**What and for whom**
- A six-axis industrial robot arm on a low pedestal, with a gripper that packs six food cans at a time into cartons.
- For a rental firm that sends it to a new packing hall every few months, where strangers run it hard.
- 1,000 a year. The control cabinet is separate.

**Performance**
- 6 kg at the tool flange, gripper included; 1,373 mm reach to the wrist centre.
- Wrist moments: 15.7, 9.8 and 5.9 N·m on axes 4, 5 and 6.
- Speeds, axes 1 to 6: 150, 160, 170, 400, 400 and 520°/s.
- Base swing at least 300°, forearm roll at least 340°.
- Repeatability ±0.1 mm at the flange.

**Must fit**
- Cans: 73 mm across, 110 mm high, up to 0.5 kg, in two rows of three. Pitch 75 mm along the row, 76 mm between rows. Carton flaps stand 90 mm above the lids.
- Tools to ISO 9409-1-40-4-M6.
- Existing plinths: four M16 on a 250 mm square, 152 mm above the floor. The pedestal matches them.
- Cabinet supply: 200 V three-phase, 24 V and 5 V. Air at 5 bar.

**Size and site**
- At most 200 kg complete; anchored foot within 450 x 450 mm.
- 0 to 45 °C, splashes and wiping down (IP54).

**Hard use**
- Neither arm nor cans may drop when power fails; the cans must also stay when air fails.
- Running into an end stop at full speed may cost only cheap parts.
- Moved by crane. Zeroed on site without instruments. Joint positions survive three months in store.
- The cable that wears first is changed on site within an hour.

**Cost and maker**
- Build cost up to 9,000 euros without cabinet.
- The maker is a mid-sized machine builder with machining, gear cutting, fabrication, plastics and assembly. It buys forgings, castings, extrusions, mouldings, electronics and drive parts from regular suppliers.

**Design reasoning**

**What the outstretched arm asks**

1. The shoulder (J2) is the hardest joint. I allow 10 kg for the lower arm, 25 kg for the elbow with its drives, 8 kg for the forearm, 3 kg for the wrist and 2 kg for air parts. Stretched level, that gives (6×1.32 + 10×0.3 + 25×0.6 + 8×1.0 + 3×1.22 + 2×0.6)×9.81 = about 380 N·m. The elbow (J3) sees (6×0.715 + 8×0.4 + 3×0.615)×9.81 = about 92 N·m.

2. The links are 150 mm from base axis to shoulder, 600 mm to the elbow, then 615 mm forward and 100 mm up to the wrist centre. Reach is 150 + 600 + √(615² + 100²) = 1,373 mm.

**One arm beside the shoulder, not a fork**

3. The lower arm stands on one side, bolted to the J2 reducer, whose own bearings carry it. A fork would need a second bearing and two bores in line, and would close in the motor and cables. The eight M10 screws grip with 8×35 kN×0.15×0.052 m = 2,180 N·m, against a drive peak of 1,029.

4. The J3 motor sits on the elbow. Driving the elbow by a rod from the shoulder would save 5×0.6×9.81 = 29 N·m at J2, which J2 doesn't need. It would add two pivots and cut the elbow's 315° range.

**Where weight may sit**

5. Base and turret are iron, because their weight doesn't load J2. The turret is ductile iron, as J2's shocks bend its one-sided shoulder. The cast housings and links beyond J2 are aluminium A356. With the same walls in iron, the lower arm would add about 49 N·m and bring J2 to 429, over its rated 412.

6. The lower arm is a hollow box with walls of about 10 mm. At the J2 peak it bends at about 11 MPa (1,029 N·m over 98 cm³), against a yield of 185. Stiffness sets its size, not strength.

**Three strong joints, one with a hole**

7. J1 to J3 use bought cycloidal reducers. They take shock and bring their main bearings with them. J2 and J3 have the motor on the axis and a ratio of 36/12×40 + 1 = 121.

8. J1 swings 340° with every cable inside it. A motor on the axis would force the bundle outside, where it snags. So the motor stands 92.5 mm beside the axis and drives a hollow gear round a pipe with a 46 mm bore. The ratio is 120/28×32.54 = 139.5.

**A wrist that pays for its own gears**

9. Putting all three wrist motors behind the elbow would need nested shafts, which fill the forearm where the cables pass. Instead J4's motor is on the elbow, J5's in the forearm and J6's in the wrist head. The last costs 0.6×9.81×1.22 = 7 N·m at J2.

10. The cost aim decides J4 and J5: spur gears cut in-house (ratios 64 and 66.6, with one bought bevel pair in J5) rather than two more precision reducers. J6 has no room for a gear train, so it gets a size 17 strain wave unit, 50:1.

| Axis | Asked, N·m | Rated, N·m | Motor speed, rpm |
|---|---|---|---|
| J1 | no weight | 490 | 3,490 |
| J2 | 380 | 412 | 3,230 |
| J3 | 92 | 230 | 3,430 |
| J4 | 15.7 | 45 | 4,270 |
| J5 | 9.8 | 24 | 4,440 |
| J6 | 5.9 | 11 | 4,330 |

11. Spur gears cost play. J4's output stage and J5's spur meshes are paired to measured centres with 0.03 mm. J5's whole train then has about 1.4 mrad, or ±0.07 mm at the flange 100 mm away. The cold takes about 0.01 mm of the play: from 20 to 0 °C, J4's 67.5 mm centres close by about 0.013 mm against the steel gears. That the meshes still run free isn't shown: the runout of the hardened teeth must be measured, and fit in what is left.

**Crashes, power cuts and storage**

12. J1 to J3 have 16 mm steel stop pins with rubber caps. J1's peak puts 1,225/0.124 = 9.9 kN on them. An overrun at full speed should bend the pins and spare the castings; that is an estimate. J4 to J6 have no hard stops, only limits in the control. If those fail, J4 can tear its cables and J5 can drive the tool into the forearm, so both still need a stop or a safety-rated limit.

13. Every motor has a brake. J2's holds 9×121 = 1,089 N·m. Four cells in the base keep the encoders' turn counts. Each joint has 3 mm notches, so a gauge blade finds zero.

**Cables that turn with the arm**

14. The bundle twists 170° over about 335 mm in J1, and 190° over about 375 mm through J4's 24 mm bore. Loose fine-stranded wires and thin cables suit that. The loop over J5 wears first, so it is a separate harness with plugs in the forearm.

**Cans with 2 mm between them**

15. Fingers can't enter gaps of 2 and 3 mm, so six 52 mm suction cups lift by the lids. At −0.6 bar a cup holds π/4×48²×0.06 = 108 N; a can swung at 2 g needs 15 N. The plate's face stays 120 mm above the cup lips, clear of the flaps. The gripper weighs about 1.5 kg, so with cans the flange carries 4.5 kg.

16. The suction valve is normally open, so the grip holds without current. A non-return valve holds it without air. Each stem has a valve that shuts when its can is missing.

**A foot that matches the plinths**

17. The pedestal is a 250 mm square tube between plates, with a 390 mm floor plate and anchors on a 330 mm square. With the arm over a corner, J2's peak alone pulls one anchor with 1,029/(0.33×√2) = 2.2 kN. The top plate is ground after welding, then tapped and reamed.

**Making, at 1,000 a year**

- Base, turret, housings, links and the covers of forearm and wrist: sand castings. The grease rooms and hollow links need cores, which rules out pressure die casting; milling from solid would waste most of the block. They get draft and 3 mm of machining stock. The load-bearing aluminium ones are heat-treated to T6.
- Gears: 16MnCr5, turned, hobbed and case-hardened, with bores and journals ground. The motor pinions of J2 to J4 need a neck where the hob runs out.
- Spindle, sleeve, pipe and tool flange: turned steel.
- Bevel housing and gripper plate: milled aluminium. Cup stems: turned aluminium.
- Arm cover, wrist side plate, hood, connector panel, stays and valve plate: laser-cut sheet, folded where needed.
- Encoder boards: etched FR4, with the parts placed on it.
- Encoder caps: moulded polycarbonate. Stop caps and boot: moulded rubber. Gaskets: die-cut.
- Bought: motors, reducers, bevel pair, bearings, seals, air parts, connectors, pins and screws.

**Assembly**

1. Weld and finish the pedestal. Build turret, J1 reducer, base and cable pipe as one unit and bolt it on.
2. Fit the J1 motor, J2 reducer and motor, hood and lower arm.
3. Degrease the faces between the arm and the J3 reducer. Bolt the elbow with its J3 reducer to the arm through the motor opening, then fit the J3 motor.
4. Build the spindle housing with forearm and J4 gears, close the gear case with it, and fit the J4 motor.
5. Fit wrist pivot, wrist head, J5 gears and J5 motor.
6. Add valve plate and gripper, draw in the harnesses, close the covers, grease and zero.

For service, caps and covers come off with screws, and the grease rooms have plugs.

**Check against the brief**

- 6 kg at 1,373 mm: reach met. The load is to be tested, as the 8% left at J2 rests on estimated masses and a load centred at the flange. The sum also leaves out the cables, so it must be redone with weighed parts.
- Wrist moments: met, by rated torque. Six full cans held level would ask (3×0.325 + 1.5×0.15)×9.81 = 11.8 N·m of J5, over the 9.8, so the control must keep the loaded gripper within 30° of plumb, where they ask at most 5.9 at rest.
- Speeds: to be tested, at the motor speeds above.
- Swing 340°, roll 380°: met.
- Repeatability: to be tested. J5's play alone takes ±0.07 mm when the load reverses; what the other joints add is still to be summed.
- Cans, flaps, tool flange, plinth pattern and height, supplies: met.
- Mass 179 kg, foot 390 mm square: met.
- 0 to 45 °C and IP54: to be tested.
- Arm held without power: met, as the brakes of J2 to J6 hold 1,089, 424, 83, 32 and 19 N·m, each above what the table asks. Cans held without power: met. Without air: to be tested for leakage.
- Stop crash, three months' storage, one-hour harness change: to be tested. J4 and J5 still lack a stop or a safety-rated limit.
- Crane: not met. The four eyebolt threads in the base lie below the centre of mass, so the robot can roll over in its slings. Before release it needs a bolt-on lifting frame with eyes above the centre of mass and on both sides of it, as the turret reaches that high only at its one-sided shoulder, and a trial lift must pass. The model still lacks this frame.
- Zeroing: met, by notches.
- Cost: not costed; parts and hours must be priced against the 9,000 euros before release. The in-house wrist gears, sand castings and the motor shared by J1 and J2 serve it.

Weak spots: J3's six M8 screws grip with 730 N·m against a peak of 612, so their faces must be degreased. In a stop crash the motor's rotor loads them too, and that torque has yet to be worked out. The 6 mm hoses twist harder than is usual for cables of that size, with 2.7% shear, so their life needs proof in a twisting test.

design.py (build123d, millimetres) builds the pieces and their assembly, and ends with product, the parts list, where each made piece names the folder of its shop programs. Its other words: bodies: what moves as one, the first standing still; joins: how the copies of a body hold; joints: a tree, each at 0 in the pose drawn; couples: gears, screws, belts and cables; cables: drawn only; order: each copy with the way it comes from, and how far; show: about six seconds of the product at work; stands: false if it is held, hung or bolted down; mounted: what a wall, door or bench holds; yearly: how many are made in a year; spec: the ratings, loads, sizes and flows of such a product; drives: what moves each axis; tools: tool points with their payload; harnesses: wires and cables with their ends, holds and runs, cut to length; tolerances: datums, sizes and fits that matter, by piece. Part 1 of 5:

FILE: design.py
"""Six-axis handling robot, 6 kg at 1373 mm, on its pedestal, with a valve plate and a vacuum gripper for six cans."""

import math
from bisect import bisect
from collections import namedtuple
from functools import cache
from itertools import accumulate

from build123d import *


# ---------------------------------------------------------------- axes
PEDESTAL_H = 152
SHOULDER_X, SHOULDER_Z = 150, 450
ARM_L = 600
ELBOW_RISE = 100
WRIST_X = 615
FLANGE_Z = 100
POSE = {"J1": -60, "J2": -20, "J3": -27.5, "J4": 0, "J5": -82.5, "J6": 70}
LIMITS = {"J1": (-170, 170), "J2": (-90, 160), "J3": (-70, 245), "J4": (-190, 190), "J5": (-140, 140), "J6": (-360, 360)}

FLOOR = Location()
BASE = Pos(0, 0, PEDESTAL_H) * Rot(0, 0, 90)
TURRET = BASE * Rot(0, 0, POSE["J1"])
ARM = TURRET * Pos(SHOULDER_X, 0, SHOULDER_Z) * Rot(0, POSE["J2"], 0)
ELBOW = ARM * Pos(0, 0, ARM_L) * Rot(0, -POSE["J3"], 0)
NOSE = ELBOW * Pos(0, 0, ELBOW_RISE)
FOREARM = NOSE * Rot(POSE["J4"], 0, 0)
HEAD = FOREARM * Pos(WRIST_X, 0, 0) * Rot(0, 90 - POSE["J5"], 0)
TOOL = HEAD * Pos(0, 0, FLANGE_Z) * Rot(0, 0, POSE["J6"])

# ---------------------------------------------------------------- shop sizes
STOCK = 3  # machining stock on castings
DRAFT = 2
LEAD = 0.5  # lead-in chamfer of seats and shaft ends
PLAY = 0.04  # a slip fit, taken off the shaft
TIGHT, SNUG = 0.01, 0.004  # k5 on a large and on a small bearing journal
NIP = 0.01  # an M7 bearing seat, which stays tight in warm aluminium
END_PLAY = 0.2  # of a gear shaft between its two seats
GASKET_T, GASKET_ROOM = 1, 0.8
# The play of a mesh comes half off each gear. J4's output stage and J5's spur gears have the fine play, and are paired to their housing's measured centres
BACKLASH, FINE_BACKLASH = 0.06, 0.03
PITCH = {2.5: 0.45, 3: 0.5, 4: 0.7, 5: 0.8, 6: 1, 8: 1.25, 10: 1.5, 12: 1, 16: 2}
FINE_THREADS = (12,)
CLEAR = {2.5: 2.7, 3: 3.4, 4: 4.5, 5: 5.5, 6: 6.6, 8: 9, 10: 11, 16: 18}
CAP_HEAD = {2.5: (4.5, 2), 3: (5.5, 2.5), 4: (7, 3), 5: (8.5, 4), 6: (10, 5), 8: (13, 6), 10: (16, 8), 16: (24, 14)}  # ISO 4762 head and key

# ---------------------------------------------------------------- drives
Ring = namedtuple("Ring", "bore outside width")
B608, B6900, B6813, B7912, B7807 = Ring(8, 22, 7), Ring(10, 22, 6), Ring(65, 85, 10), Ring(60, 85, 13), Ring(35, 47, 7)
PIPE_SEAL, SPINDLE_SEAL, TAIL_SEAL, WRIST_SEAL = Ring(52, 68, 8), Ring(70, 90, 8), Ring(30, 42, 7), Ring(40, 52, 5)

Motor = namedtuple("Motor", "frame flange length pilot circle screw shaft reach key key_at end_screw bearing cap")
MAIN_MOTOR = Motor(100, 12, 150, 95, 115, 8, 19, 35, 6, 16, 5, Ring(20, 47, 14), 42)
J3_MOTOR = MAIN_MOTOR._replace(length=120)
J4_MOTOR = Motor(60, 7, 105, 50, 70, 5, 11, 24, 4, 13, 3, Ring(12, 28, 8), 29)
J5_MOTOR = Motor(40, 5, 100, 30, 46, 3, 8, 16, 3, 8, 3, Ring(9, 20, 6), 0)
J6_MOTOR = J5_MOTOR._replace(length=78, reach=26, key_at=20.5)

Gear = namedtuple("Gear", "module teeth shift width backlash", defaults=(BACKLASH,))
J1_PINION, J1_WHEEL, J1_SUN = Gear(1.25, 28, 0, 14), Gear(1.25, 120, 0, 12), Gear(1.25, 61, 0, 10)
J2_PINION, J3_PINION = Gear(1.5, 12, 0.3, 9), Gear(1.25, 12, 0.3, 9)
J4_PINION, J4_WHEEL = Gear(1, 12, 0.4, 10), Gear(1, 96, -0.4, 10)
J4_SHAFT, J4_GEAR = Gear(1.25, 12, 0.4, 17, FINE_BACKLASH), Gear(1.25, 96, -0.4, 14, FINE_BACKLASH)
BEVEL_PINION, BEVEL_WHEEL = Gear(1.25, 15, 0.3, 8), Gear(1.25, 45, -0.3, 8)
J5_FIRST, J5_IDLER, J5_WHEEL = Gear(1, 14, 0.3, 7, FINE_BACKLASH), Gear(1, 60, -0.3, 6, FINE_BACKLASH), Gear(1, 68, 0.3, 6, FINE_BACKLASH)
J5_SHAFT, J5_GEAR = Gear(1, 14, 0.3, 12, FINE_BACKLASH), Gear(1, 64, -0.3, 10, FINE_BACKLASH)
J6_RATIO = 50

# Cycloidal reducers; heights count from the output face toward the input side
Reducer = namedtuple("Reducer", "outside pilot output bore case flange middle disc top pins pin_circle pin throw sun planet case_circle case_screws case_screw out_circle out_angles out_screw")
J1_REDUCER = Reducer(222, 182, 158, 54, (6, 64), (28, 54), 33, 11, 58, 52, 166, 5, 1.2, J1_SUN, Gear(1.25, 37, 0, 9), 204, 8, 10, 124, (-33, -11, 11, 33), 10)
J2_REDUCER = Reducer(190, 160, 135, 26, (7, 60), (24, 48), 36, 12, 64, 40, 144, 6, 1.3, J2_PINION, Gear(1.5, 36, -0.3, 8), 175, 16, 8, 104, (-33, -11, 11, 33), 10)
J3_REDUCER = Reducer(133, 113, 94, 22, (5, 54), (21, 40), 29, 10, 54, 40, 100, 4, 0.9, J3_PINION, Gear(1.25, 36, -0.3, 7), 123, 16, 5, 68, (-26, 0, 26), 8)

BOARD_D, BOARD_T, BOARD_LIFT = 36, 1.6, 5  # encoder board over a motor's end bell
BOARD_HOLES = [(0, 14), (0, -14)]
BOARD_PLUG_Z = 8.4
MAGNET_STANDOFF, MAGNET_PILOT, MAGNET_SCREW = 2, 6, 4  # the brass carrier keeps the magnet off the steel shaft, and its pilot centres it
# J1 to J3 meet their stops 1 to 8 degrees past their limits. The soft steel pins bear the drives' peak (9.9 kN); in an overrun at full speed
# a pair bends at 18 kN, which the sockets bear, takes up the arm's 160 J in 9 mm, and is then renewed
STOP_PIN_D, STOP_PIN_L, STOP_PIN_SUNK = 16, 55, 31
STOP_PIN_NIP = 0.02  # nothing but its hole holds an m6 stop pin, so the hole is reamed this much under size
STOP_CAP_D, STOP_CAP_L = 20, 26
CARRIER_PIN_ANGLE = 60  # a pilot centres the lower arm on each carrier, one diamond pin clocks it, and the screws' grip carries the torque
Diamond = namedtuple("Diamond", "head height land taper shank sunk")
SMALL_DIAMOND, LINK_DIAMOND = Diamond(6, 7, 1, 4, 4, 6), Diamond(8, 10, 1.6, 6, 6, 9)  # locating pins DIN 6321
DIAMOND_PLAY, DIAMOND_TIP, DIAMOND_ANGLE = 0.01, 15, 30  # their g6 head, the slope of its tip, and that of its flats
NOTCH_W = 3  # a notch on each side of every joint: at zero a gauge blade enters both


# ---------------------------------------------------------------- places
WAYS = {"+X": (1, 0, 0), "-X": (-1, 0, 0), "+Y": (0, 1, 0), "-Y": (0, -1, 0), "+Z": (0, 0, 1), "-Z": (0, 0, -1)}


def plane(way, point=(0, 0, 0)):
    """The plane through a point that looks along a way."""
    return Plane(origin=point, x_dir=(0, 1, 0) if "X" in way else (1, 0, 0), z_dir=WAYS[way])


def at(way, point=(0, 0, 0), turn=0):
    return plane(way, point).location * Rot(0, 0, turn)


def polar(radius, angle):
    return radius * math.cos(math.radians(angle)), radius * math.sin(math.radians(angle))


def evenly(count):
    return [(k + 0.5) * 360 / count for k in range(count)]


def spots(way, centre, points):
    return [tuple(plane(way, centre).from_local_coords(p)) for p in points]


def circle_of(way, centre, diameter, angles):
    return spots(way, centre, [polar(diameter / 2, a) for a in angles])


def corners(width, height):
    return [(i * width / 2, j * height / 2) for i in (-1, 1) for j in (-1, 1)]


def centres(a, b):
    return a.module * (a.teeth + b.teeth) / 2


def tip(gear):
    return gear.module * (gear.teeth / 2 + 1 + gear.shift)


def root(gear):
    return tip(gear) - 2.25 * gear.module


def meshed(driver, angle, driven, toward):
    """The angle at which a gear meshes with a driver that stands at an angle and has it in the direction toward."""
    return toward + 180 - 180 / driven.teeth + (toward - angle) * driver.teeth / driven.teeth


def out_angles(reducer):
    return [a + side for side in (0, 180) for a in reducer.out_angles]


# ---------------------------------------------------------------- machined features
# way: toward the tool; spots: on the face where the feature starts; above: how far it clears over that face
Cut = namedtuple("Cut", "kind way spots d depth above through size", defaults=(0, False, None))


def facing(way, centre, width, height, above=STOCK + 1, corner=10):
    return Cut("face", way, [centre], 2 * corner, 0, above, size=(width, height))


def slot(way, centre, length, width, depth, upright=False):
    return Cut("slot", way, [centre], width, depth, size=(width, length) if upright else (length, width))


def seat(way, where, d, depth, above=0):
    return Cut("seat", way, where, d, depth, above)


def bearing_seat(way, where, ring, deeper=0, above=0):
    return seat(way, where, ring.outside - NIP, ring.width + deeper, above)


def sliding_seat(way, where, ring, deeper=0, above=0):
    """A seat into which a bearing that is already pressed on its shaft is pushed by hand."""
    return seat(way, where, ring.outside, ring.width + deeper, above)


def recess(way, where, d, depth, above=0):
    return Cut("recess", way, where, d, depth, above)


def drilled(way, where, d, depth, above=0, through=True):
    return Cut("drill", way, where, d, depth, above, through)


def tapped(way, where, size, depth, through=False):
    return Cut("tap", way, where, size, depth, 0, through)


def reamed(way, where, d, depth, through=False):
    return Cut("ream", way, where, d, depth, 0, through)


def stop_holes(way, where):
    return reamed(way, where, STOP_PIN_D - STOP_PIN_NIP, STOP_PIN_SUNK)


def link_dowels(way, where):
    return reamed(way, where, LINK_DIAMOND.head, LINK_DIAMOND.height + 0.5)


def carrier_pin_spot(way, centre, reducer):
    return circle_of(way, centre, reducer.out_circle, [CARRIER_PIN_ANGLE])


def shank_hole(way, where, pin):
    return reamed(way, where, pin.shank, pin.sunk + 0.5)


def zero_notch(way, centre, length, depth=2, upright=False):
    return slot(way, centre, length, NOTCH_W, depth, upright)


def pilot_hole(cut):
    """Diameter and full depth of the hole that is drilled for a feature."""
    if cut.kind == "tap":
        return round((cut.d - PITCH[cut.d]) * 20) / 20, cut.depth + 3 * PITCH[cut.d] * (not cut.through)
    if cut.kind == "ream":
        return round(cut.d - 0.2, 1), cut.depth + 1.5 * (not cut.through)
    return cut.d, cut.depth


def turned(profile):
    """The solid of an outline of (radius, z) about Z."""
    with BuildPart() as part:
        with BuildSketch(Plane.XZ):
            Polygon(*[p for p, q in zip(profile, profile[1:] + profile[:1]) if p != q], align=None)
        revolve(axis=Axis.Z)
    return part.part


def room_of(cut):
    """What a feature takes away, about its own origin."""
    r = cut.d / 2
    if cut.size:
        with BuildPart() as part:
            with BuildSketch(Plane.XY.offset(-cut.depth)):
                if cut.kind == "slot":
                    SlotOverall(max(cut.size), cut.d, rotation=90 * (cut.size[1] > cut.size[0]))
                else:
                    RectangleRounded(*cut.size, r)
            extrude(amount=cut.depth + cut.above)
        return part.part
    wall = [(r, cut.above), (r, -cut.depth)]
    if cut.kind in ("seat", "ream"):
        wall = [(r + LEAD, cut.above), (r + LEAD, 0), (r, -LEAD), (r, -cut.depth)]
    floor = [(0, -cut.depth)]
    if cut.kind in ("drill", "tap", "ream") and not cut.through:
        d, depth = pilot_hole(cut)
        floor = [(d / 2, -cut.depth), (d / 2, -depth), (0, -depth - d / 2 * math.tan(math.radians(20)))]
    return turned([(0, cut.above), *wall, *floor])


def places(cut, lift=0):
    return [at(cut.way, spot) * Pos(0, 0, lift) for spot in cut.spots]


def machine(cuts):
    """Takes a table of features out of the part that is being built."""
    for cut in cuts.values():
        room = room_of(cut)
        add([place * room for place in places(cut)], mode=Mode.SUBTRACT)


def threads_of(cuts):
    return [thread(c.d, s, Vector(s) - Vector(WAYS[c.way]) * c.depth) for c in cuts.values() if c.kind == "tap" for s in c.spots]


def thread(size, start, end, male=False, pitch=None):
    return {"male": male, "d": size, "pitch": pitch or PITCH[size], "from": list(start), "to": list(end)}


# ---------------------------------------------------------------- plain bodies
def boss(way, point, diameter, height, edge=0):
    """A drafted round boss whose face lies at the point."""
    with BuildPart() as part:
        Cone(diameter / 2 + height * math.tan(math.radians(DRAFT)), diameter / 2, height, align=(Align.CENTER, Align.CENTER, Align.MAX))
        if edge:
            fillet(part.edges().sort_by(Axis.Z)[-1], edge)
    return at(way, point) * part.part


def pad(way, point, width, height, corner, depth, edge=0, taper=DRAFT):
    """A drafted pad with round corners whose face lies at the point."""
    grow = depth * math.tan(math.radians(taper))
    with BuildPart() as part:
        with BuildSketch(Plane.XY.offset(-depth)):
            RectangleRounded(width + 2 * grow, height + 2 * grow, corner + grow)
        extrude(amount=depth, taper=taper)
        if edge:
            fillet(part.edges().group_by(Axis.Z)[-1], edge)
    return at(way, point) * part.part


def cove(radius, z, size):
    """The fillet round the foot of a round body that stands on a face at z."""
    with BuildPart() as part:
        with BuildSketch(Plane.XZ):
            with BuildLine():
                Polyline((radius, z + size), (radius - 1, z + size), (radius - 1, z - 1), (radius + size, z - 1), (radius + size, z - 0.1))
                RadiusArc((radius + size, z - 0.1), (radius, z + size), size + 0.1)
            make_face()
        revolve(axis=Axis.Z)
    return part.part


def rod(way, point, diameter, length, bore=0):
    """A cylinder or tube that starts at the point and runs along the way."""
    return at(way, point) * turned([(bore / 2, 0), (diameter / 2, 0), (diameter / 2, length), (bore / 2, length)])


def block(x, y, z):
    return Solid.make_box(x[1] - x[0], y[1] - y[0], z[1] - z[0], Plane(origin=(x[0], y[0], z[0])))


def stepped(start, outside, inside=(), lead=LEAD):
    """The outline of a turned piece: (diameter, end) steps along Z outside and inside, with a lead-in at both ends."""

    def side(steps, sign):
        ends = [start] + [z for _, z in steps]
        points = [(d / 2, z) for (d, _), a, b in zip(steps, ends, ends[1:]) for z in (a, b)]
        (r0, z0), (r1, z1) = points[0], points[-1]
        first = [(r0 - sign * lead, z0), (r0, z0 + lead)] if r0 else [(0, z0)]
        last = [(r1, z1 - lead), (r1 - sign * lead, z1)] if r1 else [(0, z1)]
        return first + points[1:-1] + last

    return side(outside, 1) + side(inside or [(0, outside[-1][1])], -1)[::-1]


def led_in(profile, diameter, length, rise):
    """The outline with a cone at the low end of an outside diameter, over which a seal's lip or a bearing goes on."""
    k = next(k for k, (r, _) in enumerate(profile) if r == diameter / 2)
    r, z = diameter / 2, profile[k - 1][1]
    return [*profile[:k if k > 1 else 0], (r - rise, z), (r, z + length), *profile[k + 1:]]


def flank(gear, teeth=None):
    """(radius, half angle) up one involute flank of 20 degrees."""
    gear = gear._replace(teeth=teeth or gear.teeth)
    pressure = math.radians(20)
    pitch = gear.module * gear.teeth / 2
    base = pitch * math.cos(pressure)
    half = (gear.module * (math.pi / 2 + 2 * gear.shift * math.tan(pressure)) - gear.backlash / 2) / (2 * pitch) + math.tan(pressure) - pressure
    low = max(base, root(gear))
    radii = [low + (tip(gear) - low) * f for f in (0, 0.15, 0.4, 0.7, 1)]
    return [(r, math.degrees(half - math.tan(a := math.acos(base / r)) + a)) for r in radii]


def toothed(gear):
    """The face of a spur gear with a tooth on +X."""
    side, step, edges = flank(gear), 360 / gear.teeth, []
    foot, crest = side[0][1], side[-1][1]
    for k in range(gear.teeth):
        a = k * step
        for hand in (-1, 1):
            edges.append(Edge.make_three_point_arc(*[polar(r, a + hand * h) for r, h in side[::2]]))
            if side[0][0] > root(gear):
                edges.append(Edge.make_line(polar(root(gear), a + hand * foot), polar(side[0][0], a + hand * foot)))
        edges.append(Edge.make_three_point_arc(*[polar(tip(gear), a + h) for h in (-crest, 0, crest)]))
        edges.append(Edge.make_three_point_arc(*[polar(root(gear), a + h) for h in (foot, step / 2, step - foot)]))
    return Face(Wire(edges))


def gear_piece(profile, rims, cuts=None, keyway=None):
    """A turned blank with hobbed rims (gear, z), its features, and a DIN 6885 keyway (width, reach) on +X."""
    with BuildPart() as part:
        add(turned([(r + 1 if any(abs(r - tip(g)) < 1e-6 for g, _ in rims) else r, z) for r, z in profile]))
        for gear, z in rims:
            with BuildSketch(Plane.XY.offset(z)):
                Circle(tip(gear) + 2)
                add(toothed(gear), mode=Mode.SUBTRACT)
            extrude(amount=gear.width, mode=Mode.SUBTRACT)
        machine(cuts or {})
        if keyway:
            heights = [z for _, z in profile]
            add(block((0, keyway[1]), (-keyway[0] / 2, keyway[0] / 2), (min(heights), max(heights))), mode=Mode.SUBTRACT)
    return part.part


Sheet = namedtuple("Sheet", "way line thickness span bend", defaults=(1,))  # a line of corners in the plane across the way; the metal lies to its left


def bends_of(sheet):
    """(start, direction, length) of each flat leg, and the angle of each bend; the inner radius is bend x thickness."""
    points = [Vector(p) for p in sheet.line]
    ways = [(b - a).normalized() for a, b in zip(points, points[1:])]
    angles = [math.degrees(math.atan2(a.cross(b).Z, a.dot(b))) for a, b in zip(ways, ways[1:])]
    back = [0, *(sheet.thickness * (sheet.bend + (a > 0)) * math.tan(math.radians(abs(a) / 2)) for a in angles), 0]
    return [(p + w * s, w, (q - p).length - s - e) for p, q, w, s, e in zip(points, points[1:], ways, back, back[1:])], angles


def folded(sheet):
    """A strip of sheet metal, bent along its line."""
    legs, _ = bends_of(sheet)
    sides = [[(p + Vector(-w.Y, w.X) * t, p + w * n + Vector(-w.Y, w.X) * t, w) for p, w, n in legs] for t in (0, sheet.thickness)]
    with BuildPart() as part:
        with BuildSketch(plane(sheet.way).offset(sheet.span[0])):
            with BuildLine():
                for side in sides:
                    for start, end, _ in side:
                        Line(start, end)
                    for (_, end, way), (start, _, _) in zip(side, side[1:]):
                        TangentArc(end, start, tangent=way)
                Line(sides[0][0][0], sides[1][0][0])
                Line(sides[0][-1][1], sides[1][-1][1])
            make_face()
        extrude(amount=sheet.span[1] - sheet.span[0], dir=WAYS[sheet.way])
    return part.part


# ---------------------------------------------------------------- lofted bodies
def outline_at(x, y0, y1, z0, z1, n, mid, slope, side):
    """The outline across X at x: y0 to y1 wide at height mid, z0 to z1 high. n: 2 an ellipse, 3 full, 6 nearly square; (above, below) if they differ. Both halves lean in from mid by slope, the draft."""
    y, half, edges = (y0 + y1) / 2, (y1 - y0) / 2, []
    for high, power in zip((z1 - mid, z0 - mid), n if isinstance(n, tuple) else (n, n)):
        if abs(high) < 1e-6:
            edges.append(Edge.make_line((x, y1, mid), (x, y0, mid)))
            continue
        lean = min(slope * abs(high), 0.6 * half)
        turns = [k * math.pi / 400 for k in range(401)]
        rise = [abs(math.sin(t)) ** (2 / power) if 0 < k < 400 else 0 for k, t in enumerate(turns)]
        fine = [Vector(x, y + (half - lean * r) * math.copysign(abs(math.cos(t)) ** (2 / power), math.cos(t)), mid + high * r) for t, r in zip(turns, rise)]
        run = [0, *accumulate((b - a).length for a, b in zip(fine, fine[1:]))]
        spots = [(bisect(run, s := run[-1] * k / 12) - 1, s) for k in range(1, 12)]
        points = [fine[0], *(fine[i] + (fine[i + 1] - fine[i]) * ((s - run[i]) / (run[i + 1] - run[i])) for i, s in spots), fine[-1]]
        ways = [Vector(0, -lean, way * high).normalized() * (run[-1] / 12) for way in (1, -1)]
        edges.append(Edge.make_spline(points, ways, parameters=list(range(13)), scale=False))
    return Wire([edges[side < 0], Edge.make_line((x, y0, mid), (x, y1, mid))] if side else edges)


def rounded(s, depth, how):
    """Rows that close the end s over depth: a "dome", a barrel about "y" or "z" (which narrows at its tip, for draft), or "flat" with an edge of that radius."""
    x, y0, y1, z0, z1, n, mid = s
    y, out = (y0 + y1) / 2, []
    for f in (0.12, 0.2, 0.3, 0.4, 0.5, 0.6, 0.7, 0.8, 0.87, 0.93, 0.97, 0.99, 1):
        fy, fz = {"dome": (f, f), "y": (1, f), "z": (f, 1 - (1 - f) ** 4 * 1.3), "flat": (1, 1)}[how]
        edge = abs(depth) * (1 - f) * (how == "flat")
        out.append((x + depth * (1 - math.sqrt(1 - f * f)), y + (y0 - y) * fy + edge, y + (y1 - y) * fy - edge, mid + (z0 - mid) * fz + edge, mid + (z1 - mid) * fz - edge, n, mid))
    return out


def even(rows):
    """Rows at even steps, on curves that pass through the given ones and never overshoot them: a loft through uneven sections bulges."""
    flat = [(*r[:5], *(r[5] if isinstance(r[5], tuple) else (r[5], r[5])), r[6]) for r in rows]
    steps = [math.hypot(b[0] - a[0], max(abs(v - u) for u, v in zip(a[1:5], b[1:5]))) for a, b in zip(flat, flat[1:])]
    rates = [[(v - u) / h for u, v in zip(a, b)] for a, b, h in zip(flat, flat[1:], steps)]
    slopes = [rates[0], *([2 * p * q / (p + q) if p * q > 0 else 0 for p, q in zip(a, b)] for a, b in zip(rates, rates[1:])), rates[-1]]
    out, count = [], min(max(round(sum(steps) / 15), 20), 40)
    for i in range(count):
        s, k = i * sum(steps) / (count - 1), 0
        while k < len(steps) - 1 and s > steps[k]:
            s, k = s - steps[k], k + 1
        t, h = s / steps[k], steps[k]
        r = [(1 + 2 * t) * (1 - t) ** 2 * a + t * (1 - t) ** 2 * h * p + t * t * (3 - 2 * t) * b + t * t * (t - 1) * h * q for a, b, p, q in zip(flat[k], flat[k + 1], slopes[k], slopes[k + 1])]
        out.append((*r[:5], (r[5], r[6]), r[7]))
    return out


def laid(rows, wall, start, end, past):
    rows = [(*r[:5], r[5] if len(r) > 5 else 2.5, r[6] if len(r) > 6 else (r[3] + r[4]) / 2) for r in rows]
    if wall:
        slope = lambda k, i: (rows[min(k + 1, len(rows) - 1)][i] - rows[max(k - 1, 0)][i]) / (rows[min(k + 1, len(rows) - 1)][0] - rows[max(k - 1, 0)][0])
        rows = [(r[0], *(r[i] + wall * math.hypot(1, slope(k, i)) * (1 if i % 2 else -1) for i in range(1, 5)), *r[5:]) for k, r in enumerate(rows)]
    for way, how in ((1, start), (-1, end)):
        first, rest = (rows[0], rows[1:]) if way > 0 else (rows[-1], rows[-2::-1])
        first = (first[0] + way * (wall if how else -past * bool(wall)), *first[1:])
        rows = ((rounded(first, way * max(how[0] - wall, 1), how[1]) if how else [first]) + rest)[::way]
    return even(rows)


def body(rows, wall=0.0, start=None, end=None, side=0, past=1.0, draft=1.5, at=Plane.XY):
    """A smooth solid along X through rows (x, y0, y1, z0, z1, n, mid); n and mid may be left off; mid = z0 (a flat bottom) is for solid bodies with square or dome ends only.
    start, end: (depth, "dome", "y", "z" or "flat") closes that end inside the first or last x, round or with an edge radius, and the next row lies further in than depth; None cuts it square and leaves it open.
    With wall: the room inside, which runs past an open end. side: 1 or -1 gives only what lies above or below mid; a room then reaches 1 past it, so that a half shell is the one less the other. at: where X, Y and Z lie."""
    rows = [(*r[:6], r[6] - side * bool(wall)) for r in laid(rows, wall, start, end, past)]
    near = [(rows[max(k - 1, 0)], rows[min(k + 1, len(rows) - 1)]) for k in range(len(rows))]
    steep = [min(math.hypot(1, max(abs(b[1] - a[1]), abs(b[2] - a[2])) / (b[0] - a[0])), 4) for a, b in near]
    return Solid.make_loft([at * outline_at(*r, math.tan(math.radians(draft)) * s, side) for r, s in zip(rows, steep)])


# ---------------------------------------------------------------- pedestal
FLOOR_PLATE, FLOOR_T, ANCHOR_PITCH = 390, 15, 330
COLUMN, COLUMN_WALL, COLUMN_R = 250, 8, 24
TOP_PLATE, TOP_T, TOP_SKIM = 296, 19.5, 0.5
COLUMN_H = PEDESTAL_H - FLOOR_T - TOP_T
TOP_HOLE = 80  # vents the column
FOOT_PITCH = 250
FLOOR_CUTS = {"anchor holes": drilled("+Z", spots("+Z", (0, 0, FLOOR_T), corners(ANCHOR_PITCH, ANCHOR_PITCH)), CLEAR[16], FLOOR_T)}
FOOT_DOWELS = [(-131, -95), (131, 95)]  # a diamond pin and a round one, whose heads stand on the top plate
COLUMN_CUTS = {"drain": drilled("+Y", [(0, COLUMN / 2, 14)], 8, COLUMN_WALL)}
TOP_CUTS = {
    "base threads": tapped("+Z", spots("+Z", (0, 0, TOP_T), corners(FOOT_PITCH, FOOT_PITCH)), 16, TOP_T, through=True),
    "base dowels": reamed("+Z", [(-y, x, TOP_T) for x, y in FOOT_DOWELS], LINK_DIAMOND.shank, TOP_T, through=True),
}


def make_floor_plate():
    with BuildPart() as part:
        with BuildSketch():
            RectangleRounded(FLOOR_PLATE, FLOOR_PLATE, 5)
        extrude(amount=FLOOR_T)
        machine(FLOOR_CUTS)
    return part.part


def make_column():
    with BuildPart() as part:
        with BuildSketch():
            RectangleRounded(COLUMN, COLUMN, COLUMN_R)
            offset(amount=-COLUMN_WALL, mode=Mode.SUBTRACT)
        extrude(amount=COLUMN_H)
        machine(COLUMN_CUTS)
    return part.part


def top_plate_blank(stock=0):
    with BuildPart() as part:
        with BuildSketch():
            RectangleRounded(TOP_PLATE, TOP_PLATE, 5)
            Circle(TOP_HOLE / 2, mode=Mode.SUBTRACT)
        extrude(amount=TOP_T + stock)
    return part.part


def make_top_plate():
    with BuildPart() as part:
        add(top_plate_blank())
        machine(TOP_CUTS)
    return part.part


# ---------------------------------------------------------------- base
FOOT, FOOT_T = 284, 18
BASE_R, BASE_TOP_R, BASE_WALL, BASE_BORE = 118, 108, 12, 94
J1_FACE = 168
BASE_TOP, BASE_ROOF = J1_FACE + 4, J1_FACE - 18
BOX_X, BOX_W, BOX_TOP = -142, 152, 166
PANEL_Z, PANEL_W, PANEL_H, PANEL_T = 88, 144, 136, 4
WINDOW_W, WINDOW_H = 122, 114
PANEL_HOLES = corners(132, 122)
PANEL_GASKET = (WINDOW_W + 8, WINDOW_H + 8, 18)  # width, height and corner
J1_STOP_R, J1_STOP_Z, J1_NOTCH_Y = 124, 184, 28
BATTERY_AT, BATTERY_HOLES = (0, 122, 92), [(-58, 0), (58, 0)]  # upright in the left wall, clear of the connection cables
LIFTING_EYES = corners(160, 254)  # threads for four ISO 3266 M10 eyebolts, which come off on site
BASE_CUTS = {
    "foot": facing("-Z", (0, 0, 0), FOOT + 16, FOOT + 16, above=5),
    "carrier spot faces": recess("-Z", circle_of("+Z", (0, 0, BASE_ROOF), J1_REDUCER.out_circle, out_angles(J1_REDUCER)), 18, 0, STOCK + 1),
    "pedestal dowels": link_dowels("-Z", spots("+Z", (0, 0, 0), FOOT_DOWELS)),
    "top face": facing("+Z", (3, 0, BASE_TOP), 216, 220, above=16),
    "reducer pilot": seat("+Z", [(0, 0, BASE_TOP)], J1_REDUCER.output, BASE_TOP - J1_FACE),
    "carrier holes": drilled("+Z", circle_of("+Z", (0, 0, J1_FACE), J1_REDUCER.out_circle, out_angles(J1_REDUCER)), CLEAR[10], J1_FACE - BASE_ROOF),
    "stop face": facing("+Z", (-J1_STOP_R, 0, J1_STOP_Z), 46, 90),
    "stop hole": stop_holes("+Z", [(-J1_STOP_R, 0, J1_STOP_Z)]),
    "zero notch": zero_notch("+Z", (8 - J1_STOP_R, J1_NOTCH_Y, J1_STOP_Z), 16),
    "foot spot faces": recess("+Z", spots("+Z", (0, 0, FOOT_T - 2), corners(FOOT_PITCH, FOOT_PITCH)), 40, 0, STOCK + 1),
    "foot eyebolt faces": recess("+Z", spots("+Z", (0, 0, FOOT_T - 2), LIFTING_EYES), 32, 0, STOCK + 1),
    "eyebolt threads": tapped("-Z", spots("-Z", (0, 0, 0), LIFTING_EYES), 10, FOOT_T, through=True),
    "foot holes": drilled("-Z", spots("-Z", (0, 0, 0), corners(FOOT_PITCH, FOOT_PITCH)), CLEAR[16], FOOT_T),
    "panel face": facing("-X", (BOX_X, 0, PANEL_Z + 6), BOX_W + 24, 200, above=10),
    "panel threads": tapped("-X", spots("-X", (BOX_X, 0, PANEL_Z), PANEL_HOLES), 5, 10),
    "gasket recess": facing("-X", (BOX_X + GASKET_ROOM, 0, PANEL_Z), PANEL_GASKET[0] + 0.4, PANEL_GASKET[1] + 0.4, above=1, corner=PANEL_GASKET[2]),
    "battery face": facing("+Y", Vector(BATTERY_AT) + (0, 0, 6), 72, 146, above=6),
    "battery opening": slot("+Y", BATTERY_AT, 109, 30, 36, upright=True),
    "battery threads": tapped("+Y", spots("+Y", BATTERY_AT, [(y, x) for x, y in BATTERY_HOLES]), 3, 8),
}


@cache
def base_blank():
    with BuildPart() as part:
        add(turned([(0, 0), (BASE_R, 0), (BASE_TOP_R, BASE_TOP + STOCK), (0, BASE_TOP + STOCK)]))
        add(pad("+Z", (BOX_X - 2 + 55, 0, BOX_TOP), 110, BOX_W, 4, BOX_TOP, taper=1))
        fillet(part.edges(Select.NEW).filter_by(lambda e: e.center().Z > 1), 4)
        add(pad("+Z", (0, 0, FOOT_T), FOOT, FOOT, 16, FOOT_T + STOCK, edge=3))
        add(cove(BASE_R - (BASE_R - BASE_TOP_R) * (FOOT_T + 7) / (BASE_TOP + STOCK), FOOT_T, 6))
        add(pad("+Z", (BOX_X - 5 + 20, 0, FOOT_T - 4), 40, BOX_W + 8, 7, FOOT_T - 4 + STOCK))
        add(pad("+Z", (6 - J1_STOP_R, 0, J1_STOP_Z + STOCK), 47, 80, 10, 30))
        add(pad("+Z", (0, BATTERY_AT[1] + 2 - 18, 160), 46, 36, 5, 160, taper=1))
        with BuildPart(mode=Mode.SUBTRACT) as room:
            add(turned([(0, -STOCK), (BASE_R - BASE_WALL, -STOCK), (BASE_TOP_R - BASE_WALL, BASE_ROOF + 2), (0, BASE_ROOF + 2)]))
            fillet(room.edges().sort_by(Axis.Z)[-1], 10)
            add(pad("+X", (-80, 0, PANEL_Z), WINDOW_W, WINDOW_H, 14, 80, taper=0))
        add(boss("-Z", (0, 0, BASE_ROOF - STOCK), 148, 10))
        fillet(part.edges(Select.NEW), 3)
        add(rod("+Z", (0, 0, BASE_ROOF - 10), BASE_BORE, 50), mode=Mode.SUBTRACT)
    return part.part


def make_base():
    with BuildPart() as part:
        add(base_blank())
        machine(BASE_CUTS)
    return part.part


# ---------------------------------------------------------------- turret
TABLE_R = 120
TABLE_Z = J1_FACE + J1_REDUCER.flange[1]
TABLE_TOP = 288
BOOT_FOOT = 4
COLLAR_TOP = TABLE_TOP + BOOT_FOOT
J1_MOTOR_AT = (0, centres(J1_PINION, J1_WHEEL), TABLE_TOP)
J1_WHEEL_Z, J1_BEARING_Z = 249, 263
J2_FACE = -140
J2_SEAT = J2_FACE + J2_REDUCER.flange[1]
J2_SEAT_AT = (SHOULDER_X, J2_SEAT, SHOULDER_Z)
J2_MOTOR_AT = (SHOULDER_X, -16, SHOULDER_Z)
J2_STOP_R, J2_STOP_ANGLES = 112, (193, 277)
WEB = [(6, 245), (72, 245), (108, 300), (185, 328), (215, 400), (150, 520), (84, 516), (6, 410)]
WEB_T = 38
POST_AT = (-2, -123, 305)
HOOD_HOLES = [(18, J2_SEAT, 345), (18, J2_SEAT, 395)]
STRUT_HOLE = (-51, 32, TABLE_TOP - 5)
J1_GREASE = circle_of("+Z", (0, 0, 275), 166, (172, 208))
J2_GREASE = circle_of("+Y", (SHOULDER_X, J2_SEAT + 41, SHOULDER_Z), 132, (90, 270))  # inlet and outlet
TURRET_CUTS = {
    "table face": facing("-Z", (10, 15, TABLE_Z), 290, 290),
    "J1 pilot": seat("-Z", [(0, 0, TABLE_Z)], J1_REDUCER.pilot, 11),
    "crank gear room": recess("-Z", [(0, 0, TABLE_Z)], 176, 18),
    "centre gear room": recess("-Z", [(0, 0, TABLE_Z)], 160, J1_BEARING_Z - TABLE_Z),
    "centre bearing seat": sliding_seat("-Z", [(0, 0, J1_BEARING_Z)], B6813, END_PLAY),
    "bearing relief": recess("-Z", [(0, 0, J1_BEARING_Z)], 78, B6813.width + 2),
    "top face": recess("+Z", [(0, 0, COLLAR_TOP)], 82, 0, STOCK + 1),
    "J1 motor face": facing("+Z", Vector(J1_MOTOR_AT) + (0, 2, 0), 110, 106, above=8),
    "strut face": facing("+Z", Vector(STRUT_HOLE) - (7, 7, 0), 44, 36, above=10, corner=6),
    "strut thread": tapped("+Z", [STRUT_HOLE], 6, 11),
    "pipe hole": recess("+Z", [(0, 0, COLLAR_TOP)], 58, 15 + BOOT_FOOT),
    "pipe seal seat": seat("+Z", [(0, 0, COLLAR_TOP)], PIPE_SEAL.outside, PIPE_SEAL.width + BOOT_FOOT),
    "J1 motor pilot": seat("+Z", [J1_MOTOR_AT], MAIN_MOTOR.pilot, 7),
    "pinion room": recess("+Z", [J1_MOTOR_AT], 46, 48),
    "J1 motor threads": tapped("+Z", circle_of("+Z", J1_MOTOR_AT, MAIN_MOTOR.circle, evenly(4)), 8, 15),
    "J1 case threads": tapped("-Z", circle_of("-Z", (0, 0, TABLE_Z), J1_REDUCER.case_circle, evenly(J1_REDUCER.case_screws)), 10, 22),
    "J1 stop hole": stop_holes("-Z", [(J1_STOP_R, 0, TABLE_Z)]),
    "J1 zero notch": zero_notch("-Z", (2 - TABLE_R, J1_NOTCH_Y, TABLE_Z), 16),
    "grease spot faces": recess("+Z", J1_GREASE, 18, 0, 12),
    "grease ways": drilled("+Z", J1_GREASE, 8.5, 36),
    "grease threads": tapped("+Z", J1_GREASE, 10, 11),
    "shoulder face": facing("-Y", (127, J2_SEAT, 440), 260, 230),
    "J2 pilot": seat("-Y", [J2_SEAT_AT], J2_REDUCER.pilot, 13),
    "J2 gear room": recess("-Y", [J2_SEAT_AT], 148, 29),
    "J2 case threads": tapped("-Y", circle_of("-Y", J2_SEAT_AT, J2_REDUCER.case_circle, evenly(J2_REDUCER.case_screws)), 8, 13),
    "J2 stop holes": stop_holes("-Y", circle_of("-Y", J2_SEAT_AT, 2 * J2_STOP_R, J2_STOP_ANGLES)),
    "J2 zero notch": zero_notch("-Y", (SHOULDER_X - 105, J2_SEAT, SHOULDER_Z), 14),
    "hood threads": tapped("-Y", HOOD_HOLES, 6, 12),
    "post face": facing("-Y", POST_AT, 44, 30, above=8),
    "post thread": tapped("-Y", [POST_AT], 6, 12),
    "J2 motor face": facing("+Y", J2_MOTOR_AT, 124, 124),
    "J2 motor pilot": seat("+Y", [J2_MOTOR_AT], MAIN_MOTOR.pilot, 7),
    "J2 motor threads": tapped("+Y", circle_of("+Y", J2_MOTOR_AT, MAIN_MOTOR.circle, evenly(4)), 8, 15),
    "J2 grease spot faces": recess("+Y", J2_GREASE, 16, 0, 10),
    "J2 grease threads": tapped("+Y", J2_GREASE, 10, 12, through=True),
}


@cache
def turret_blank():
    low, high = TABLE_Z - STOCK, TABLE_TOP + STOCK
    depth = J2_MOTOR_AT[1] - J2_SEAT
    with BuildPart() as part:
        with BuildSketch(Plane.XZ) as table:
            Polygon((0, low), (TABLE_R, low), (TABLE_R - 2, 262), (72, TABLE_TOP - 3), (0, TABLE_TOP - 3), align=None)
            fillet(table.vertices().filter_by(lambda v: v.X > 1 and v.Y > low + 1), 12)
        revolve(axis=Axis.Z)
        add(pad("+Z", (0, J1_MOTOR_AT[1], high), 104, 104, 14, high - low))
        fillet(part.edges(Select.NEW).filter_by(lambda e: e.center().Z > low + 1), 2.5)
        add(turned([(0, high - 10), (45, high - 10), (38, high + BOOT_FOOT), (0, high + BOOT_FOOT)]))
        add(pad("+Z", (J1_STOP_R - 10, 0, 262), 56, 40, 15, 262 - low, edge=4))
        fillet(part.edges(Select.NEW).filter_by(lambda e: e.center().Z > low + 1), 3)
        with BuildPart() as shoulder:
            with BuildSketch(Plane.XZ.offset(-J2_SEAT + STOCK)) as web:
                Polygon(*WEB, align=None)
                fillet(web.vertices().filter_by(lambda v: 250 < v.Y < 420), 24)
            extrude(amount=-WEB_T - STOCK)
            fillet(shoulder.edges().group_by(Axis.Y)[-1], 6)
            add(at("+Y", J2_SEAT_AT) * turned([(0, -STOCK), (97, -STOCK), (96, 22), (90, 30), (76, 41), (50, 52), (0, 52)]))
            add(pad("+Y", (SHOULDER_X, J2_MOTOR_AT[1] + STOCK, SHOULDER_Z), 102, 102, 14, depth - 20))
        with BuildSketch(Plane.YZ.offset(66)) as rib:
            Polygon((-60, 255), (40, 255), (40, 275), (-30, 310), (-60, 380), align=None)
        extrude(amount=16)
        add(pad("+Z", (POST_AT[0] + 4, POST_AT[1] - 2 + 22, POST_AT[2] + 13), 30, 44, 5, POST_AT[2] + 13 - low, edge=3, taper=1.5))
        with BuildPart(mode=Mode.SUBTRACT) as gear_room:
            add(turned([(0, low), (85, low), (84, 237), (77, 237), (76, 260), (26, 260), (25, high + BOOT_FOOT), (0, high + BOOT_FOOT)]))
            fillet(gear_room.edges().filter_by(GeomType.CIRCLE).filter_by_position(Axis.Z, low + 1, high - 1), 3)
        add(at("+Y", J2_SEAT_AT) * turned([(0, -STOCK), (67, -STOCK), (66, 26), (42, 36), (42, depth + STOCK), (0, depth + STOCK)]), mode=Mode.SUBTRACT)
    return part.part


def make_turret():
    with BuildPart() as part:
        add(turret_blank())
        machine(TURRET_CUTS)
    return part.part


# ---------------------------------------------------------------- lower arm
ARM_PLANE = Plane(origin=(0, 0, 0), x_dir=(0, 0, 1), z_dir=(0, -1, 0))
ARM_PARTING, ARM_FACE, ARM_WALL = 152, -174, 10
HUB_R, ARM_HEAD_R = 86, 66
ARM_ROWS = [(along, -half, half, inner, 172, 5, ARM_PARTING) for along, half, inner in [
    (-HUB_R, HUB_R, 139), (10, HUB_R, 139), (100, 74, 138), (180, 66, 115), (440, 64, 115), (505, 64, 137), (590, ARM_HEAD_R, 137), (ARM_L + ARM_HEAD_R, ARM_HEAD_R, 137)]]
ARM_ROOM = [(along, -half, half, 115 + ARM_WALL, 172 - ARM_WALL, 4, 146) for along, half in [(165, 54), (310, 53), (455, 52)]]
ARM_WINDOWS, ARM_WINDOW_D = (215, 310, 405), 44  # core openings under the cable cover
J3_FACE = -148
J3_STOP_R, J3_STOP_ANGLE = 78, 21
ARM_STOPS = [(0, -128, J2_STOP_R), *circle_of("-Y", (0, -136, ARM_L), 2 * J3_STOP_R, [J3_STOP_ANGLE - 92.5])]
ARM_COVER_HOLES = [(x, ARM_FACE, z) for z in (110, 420) for x in (-36, 36)]
ARM_CLIP_HOLES = [(14, ARM_FACE, -58), (32, ARM_FACE, 508)]
ARM_PLUGS = [(0, ARM_FACE, ARM_L), (-3, ARM_FACE, ARM_L + 24), (-15, ARM_FACE, ARM_L - 50)]  # J3's grease inlet, and two drift holes to part arm and reducer
HUB_WASHER, HUB_SUNK = Ring(10.5, 18, 1.6), 11
ARM_STOP_BOSSES = (40, 29)
ARM_EARTH = (26, ARM_FACE, -16)
ARM_CUTS = {
    "outer face": facing("-Y", (0, ARM_FACE, 290), 150, 740),
    "hub counterbores": recess("-Y", circle_of("-Y", (0, ARM_FACE, 0), J2_REDUCER.out_circle, out_angles(J2_REDUCER)), HUB_WASHER.outside + 0.5, HUB_SUNK, STOCK),
    "hub holes": drilled("-Y", circle_of("-Y", (0, ARM_FACE + HUB_SUNK, 0), J2_REDUCER.out_circle, out_angles(J2_REDUCER)), CLEAR[10], 32),
    "lower cover threads": tapped("-Y", ARM_COVER_HOLES[:2], 6, 14),
    "upper cover threads": tapped("-Y", ARM_COVER_HOLES[2:], 6, 14, through=True),
    "clip threads": tapped("-Y", ARM_CLIP_HOLES, 6, 14),
    "earth thread": tapped("-Y", [ARM_EARTH], 4, 10),
    "plug ways": drilled("-Y", ARM_PLUGS, 8.5, 43),
    "plug threads": tapped("-Y", ARM_PLUGS, 10, 12),
    "hub face": facing("+Y", (0, J2_FACE + 5, 0), 170, 170),
    "J2 pilot": seat("+Y", [(0, J2_FACE + 5, 0)], J2_REDUCER.output, 5),
    "J2 pin hole": shank_hole("+Y", carrier_pin_spot("+Y", (0, J2_FACE, 0), J2_REDUCER), LINK_DIAMOND),
    "J2 zero notch": zero_notch("+Y", (5 - HUB_R, J2_FACE + 5, 0), 18, 8),
    "head face": facing("+Y", (0, J3_FACE + 14, ARM_L), 140, 140),
    "case room": recess("+Y", [(0, J3_FACE + 14, ARM_L)], J3_REDUCER.pilot + 3, 10),
    "J3 pilot": seat("+Y", [(0, J3_FACE + 4, ARM_L)], J3_REDUCER.output, 4),
    "carrier threads": tapped("+Y", circle_of("+Y", (0, J3_FACE, ARM_L), J3_REDUCER.out_circle, out_angles(J3_REDUCER)), 8, 18),
    "J3 pin hole": shank_hole("+Y", carrier_pin_spot("+Y", (0, J3_FACE, ARM_L), J3_REDUCER), LINK_DIAMOND),
    "J3 zero notch": zero_notch("+Y", (4 - ARM_HEAD_R, J3_FACE + 14, ARM_L), 12),
    **{f"J{k} stop face": recess("+Y", [spot], d + 4, 0, 8) for k, spot, d in zip((2, 3), ARM_STOPS, ARM_STOP_BOSSES)},
    "stop holes": stop_holes("+Y", ARM_STOPS),
}


@cache
def lower_arm_skin():
    with BuildPart() as part:
        add(body(ARM_ROWS, start=(HUB_R, "z"), end=(ARM_HEAD_R, "z"), draft=DRAFT, at=ARM_PLANE))
        with BuildSketch(Plane.XZ.offset(160)) as land:
            Circle(70)
            with Locations((0, ARM_L)):
                Circle(52)
            with Locations((0, ARM_L / 2)):
                Rectangle(94, ARM_L)
            fillet(land.vertices().filter_by(lambda v: abs(abs(v.X) - 47) < 0.1), 30)
        extrude(amount=-ARM_FACE + STOCK - 160, taper=5)
        fillet(part.edges(Select.NEW), 2)
        add(boss("+Y", (0, J2_FACE + 5 + STOCK, 0), 148, 16))
        add(boss("+Y", (0, J3_FACE + 14 + STOCK, ARM_L), 125, 19))
        add([boss("+Y", (x, y + STOCK, z), d, 18) for (x, y, z), d in zip(ARM_STOPS, ARM_STOP_BOSSES)])
    return part.part


@cache
def lower_arm_core():
    with BuildPart() as part:
        add(body(ARM_ROOM, start=(12, "flat"), end=(12, "flat"), at=ARM_PLANE))
        add([boss("-Y", (0, ARM_FACE - 30, z), ARM_WINDOW_D - 2, 55) for z in ARM_WINDOWS])
    return part.part


@cache
def lower_arm_blank():
    with BuildPart() as part:
        add(lower_arm_skin())
        add(lower_arm_core(), mode=Mode.SUBTRACT)
    return part.part


def make_lower_arm():
    with BuildPart() as part:
        add(lower_arm_blank())
        machine(ARM_CUTS)
    return part.part


# ---------------------------------------------------------------- elbow housing and spindle housing
J3_SEAT = J3_FACE + J3_REDUCER.flange[1]
DECK_Z, ELBOW_R, ELBOW_BACK, CHEEK_T = 70, 70, -82, 22
CHEEK = [(40, -57), (120, -12), (148, -4), (160, 18), (160, DECK_Z)]
CASE_BACK, CASE_FLOOR, CASE_FACE = 60, 71, 102
J4_SHAFT_Y = centres(J4_SHAFT, J4_GEAR)
J4_MOTOR_Y = J4_SHAFT_Y + centres(J4_PINION, J4_WHEEL)
J4_MOTOR_AT = (36, J4_MOTOR_Y, ELBOW_RISE)
CASE_LOBES = [(0, 77), (J4_SHAFT_Y, 65), (J4_MOTOR_Y, 40)]
CASE_ROOMS = [(0, 64), (J4_SHAFT_Y, 52), (J4_MOTOR_Y, 18)]
CASE_HOLES = [*(polar(70.5, a) for a in (90, 150, 210, 270)), (80, 57), (80, -57), (J4_MOTOR_Y + 30, 0)]
CASE_DOWELS = [polar(70.5, 180), (111, 42)]  # a diamond pin, and a round dowel beside the layshaft
CASE_FLANGE, NOSE_END = 12, 164
PLATE_HOLES = [(x, -73, DECK_Z + 2) for x in (-62, -5)]

DECK_STAY_HOLES = [(x, -30, DECK_Z + 2) for x in (-73, -55)]
STRAP_HOLES = [(ELBOW_BACK - 2, y, 25) for y in (-30, -12)]
ELBOW_DRAFT = 1.2
ELBOW_ROOM, ELBOW_ROOM_END = ((-63, 52), (-50, 48), 36), -25  # along X and Z, its corner, and its end toward the motor; 5 mm of metal stay under every blind hole
CHEEK_HOLES = [(133, J3_SEAT, z) for z in (10, 26)]
J3_OUTLET = (-59, -4, 0)
ELBOW_CUTS = {
    "cheek": facing("-Y", (39, J3_SEAT, 0), 264, 164),
    "J3 pilot": seat("-Y", [(0, J3_SEAT, 0)], J3_REDUCER.pilot, 15),
    "J3 gear room": recess("-Y", [(0, J3_SEAT, 0)], 110, CHEEK_T + 2),
    "J3 case threads": tapped("-Y", circle_of("-Y", (0, J3_SEAT, 0), J3_REDUCER.case_circle, evenly(J3_REDUCER.case_screws)), 5, 13),
    "stop hole": stop_holes("-Y", circle_of("-Y", (0, J3_SEAT, 0), 2 * J3_STOP_R, [J3_STOP_ANGLE])),
    "zero notch": zero_notch("-Y", (ELBOW_BACK + 5, J3_SEAT, 0), 16),
    "equipment threads": tapped("-Y", CHEEK_HOLES, 8, 12),
    "J3 motor face": facing("+Y", (0, 0, 0), 102, 102),
    "J3 motor pilot": seat("+Y", [(0, 0, 0)], J3_MOTOR.pilot, 7),
    "J3 motor threads": tapped("+Y", circle_of("+Y", (0, 0, 0), J3_MOTOR.circle, evenly(4)), 8, 15),
    "grease spot face": recess("+Y", [J3_OUTLET], 16, 0, 3),
    "grease thread": tapped("+Y", [J3_OUTLET], 10, J3_OUTLET[1] - ELBOW_ROOM_END + 2, through=True),
    "gear case face": facing("+X", (CASE_FACE, 44, ELBOW_RISE), 250, 164),
    "tail seal seat": seat("+X", [(CASE_FLOOR, 0, ELBOW_RISE)], TAIL_SEAL.outside, TAIL_SEAL.width, 2),
    "tail hole": recess("+X", [(CASE_FLOOR, 0, ELBOW_RISE)], 34, CASE_FLOOR - CASE_BACK + 1),
    "shaft bearing seat": sliding_seat("+X", [(CASE_FLOOR, J4_SHAFT_Y, ELBOW_RISE)], B6900, END_PLAY, 2),
    "shaft bearing relief": recess("+X", [(CASE_FLOOR, J4_SHAFT_Y, ELBOW_RISE)], 17, B6900.width + 1),
    "gear case threads": tapped("+X", spots("+X", (CASE_FACE, 0, ELBOW_RISE), CASE_HOLES), 6, 16),
    "drift holes": drilled("+X", spots("+X", (CASE_FACE, 0, ELBOW_RISE), CASE_DOWELS), 5.8, CASE_FACE - CASE_BACK),
    "gear case dowels": reamed("+X", spots("+X", (CASE_FACE, 0, ELBOW_RISE), CASE_DOWELS), 6, 10),
    "J4 motor face": recess("-X", [J4_MOTOR_AT], 84, 0, STOCK + 1),
    "J4 motor pilot": seat("-X", [J4_MOTOR_AT], J4_MOTOR.pilot, 7),
    "J4 pinion way": recess("-X", [J4_MOTOR_AT], 28, CASE_FLOOR - J4_MOTOR_AT[0] + 2),
    "J4 motor threads": tapped("-X", circle_of("-X", J4_MOTOR_AT, J4_MOTOR.circle, evenly(4)), 5, 12),
    "strap face": facing("-X", (ELBOW_BACK - 2, -55, 25), 124, 50, above=7),
    "strap threads": tapped("-X", STRAP_HOLES, 5, 12),
    "deck": facing("+Z", (-38, -60, DECK_Z + 2), 108, 116, above=7),
    "valve plate threads": tapped("+Z", PLATE_HOLES, 6, 14),
    "stay threads": tapped("+Z", DECK_STAY_HOLES, 5, 12),
}


def lobed(lobes):
    """The outline round a row of circles (place, radius), with straight tangents between them."""
    with BuildSketch() as sketch:
        for place, radius in lobes:
            with Locations((place, 0)):
                Circle(radius)
        for (a, ra), (b, rb) in zip(lobes, lobes[1:]):
            x, y = polar(1, math.degrees(math.acos((ra - rb) / (b - a))))
            Polygon((a + ra * x, -ra * y), (b + rb * x, -rb * y), (b + rb * x, rb * y), (a + ra * x, ra * y), align=None)
    return sketch.sketch


def elbow_outline(front):
    with BuildSketch() as sketch:
        with BuildLine():
            Polyline(*front, (ELBOW_BACK, DECK_Z), (ELBOW_BACK, 5))
            ThreePointArc((ELBOW_BACK, 5), polar(ELBOW_R + 2, 250), front[0])
        make_face()
        fillet(sketch.vertices().filter_by(lambda v: v.Y > 10 or v.X > 60), 12)
    return sketch.sketch


@cache
def elbow_core():
    """The grease room between the J3 reducer and its motor, with a print at each end"""
    (x0, x1), (z0, z1), corner = ELBOW_ROOM
    mouth = J3_SEAT + CHEEK_T
    with BuildPart() as part:
        add(pad("+Y", ((x0 + x1) / 2, ELBOW_ROOM_END, (z0 + z1) / 2), x1 - x0, z1 - z0 - 2, corner, ELBOW_ROOM_END - mouth, edge=3, taper=1))
        add(boss("-Y", (0, J3_SEAT - STOCK - 25, 0), 100, CHEEK_T + STOCK + 25))
        add(boss("+Y", (0, STOCK + 22, 0), 85, 2 * STOCK + 22 - ELBOW_ROOM_END))
    return part.part


@cache
def elbow_housing_skin():
    with BuildPart() as part:
        with BuildSketch(Plane.XZ.offset(-J3_SEAT + STOCK)):
            add(elbow_outline([CHEEK[0], (72, -39), (72, DECK_Z)]))
        extrude(amount=J3_SEAT - STOCK + 2, taper=ELBOW_DRAFT)
        fillet(part.edges().group_by(Axis.Y)[-1], 6)
        with BuildSketch(Plane.XZ.offset(-J3_SEAT + STOCK)):
            add(elbow_outline(CHEEK))
            offset(amount=0.5)
        extrude(amount=-CHEEK_T - STOCK, taper=1)
        with BuildPart() as gear_case:
            with BuildSketch(plane("+X", (CASE_BACK, 0, ELBOW_RISE))):
                add(lobed(CASE_LOBES))
            extrude(amount=CASE_FACE + STOCK - CASE_BACK)
            fillet(gear_case.edges().group_by(Axis.X)[0], 6)
        add(pad("+Y", (CASE_BACK + 17, -40, 37), 42, 62, 4, -40 - J3_SEAT - CHEEK_T + 1, taper=ELBOW_DRAFT))
        with BuildSketch(Plane.XZ.offset(58)):  # gusset from the deck up the gear case
            with BuildLine():
                Polyline((CASE_BACK + 1, 128), (CASE_BACK + 8, 128), (CASE_BACK + 8, DECK_Z - 4), (20, DECK_Z - 4), (20, DECK_Z))
                RadiusArc((20, DECK_Z), (CASE_BACK + 1, 128), -65)
            make_face()
        extrude(amount=11)
        add(pad("+Y", (0, STOCK, 0), 100, 100, 11, 8))
        add(pad("-X", (J4_MOTOR_AT[0] - STOCK, J4_MOTOR_Y, ELBOW_RISE), 62, 62, 8, 36))
        add(pad("+Y", (-36, -12, DECK_Z + 2 + STOCK - 11), 88, 22, 3, -12 - J3_SEAT + STOCK, taper=1))
        add(pad("+Y", (ELBOW_BACK - 2 - STOCK + 9, -5, 25), 18, 26, 3, -5 - J3_SEAT + STOCK, taper=1))
        with BuildPart(mode=Mode.SUBTRACT) as gear_room:
            with BuildSketch(plane("+X", (CASE_FLOOR, 0, ELBOW_RISE))):
                add(lobed(CASE_ROOMS))
            extrude(amount=CASE_FACE + STOCK - CASE_FLOOR)
            fillet(gear_room.edges().group_by(Axis.X)[0], 3)
    return part.part


@cache
def elbow_housing_blank():
    with BuildPart() as part:
        add(elbow_housing_skin())
        add(elbow_core(), mode=Mode.SUBTRACT)
    return part.part


def make_elbow_housing():
    with BuildPart() as part:
        add(elbow_housing_blank())
        machine(ELBOW_CUTS)
    return part.part


SEAL_LEAD = 4  # the cone that takes the lip onto the spindle, as in ISO 6194-1
SPINDLE_BEARINGS = (CASE_FACE + 1, NOSE_END - SPINDLE_SEAL.width - SEAL_LEAD - B7912.width)
NOSE_CLIP_HOLE = (130, -12, -58)
NOSE_TOP = 64
SHAFT_BOSS, ANVIL_PLUG, ANVIL_PLUG_L = 17, 16, 10  # through the plug's hole an anvil backs the inner ring while the layshaft is pressed in
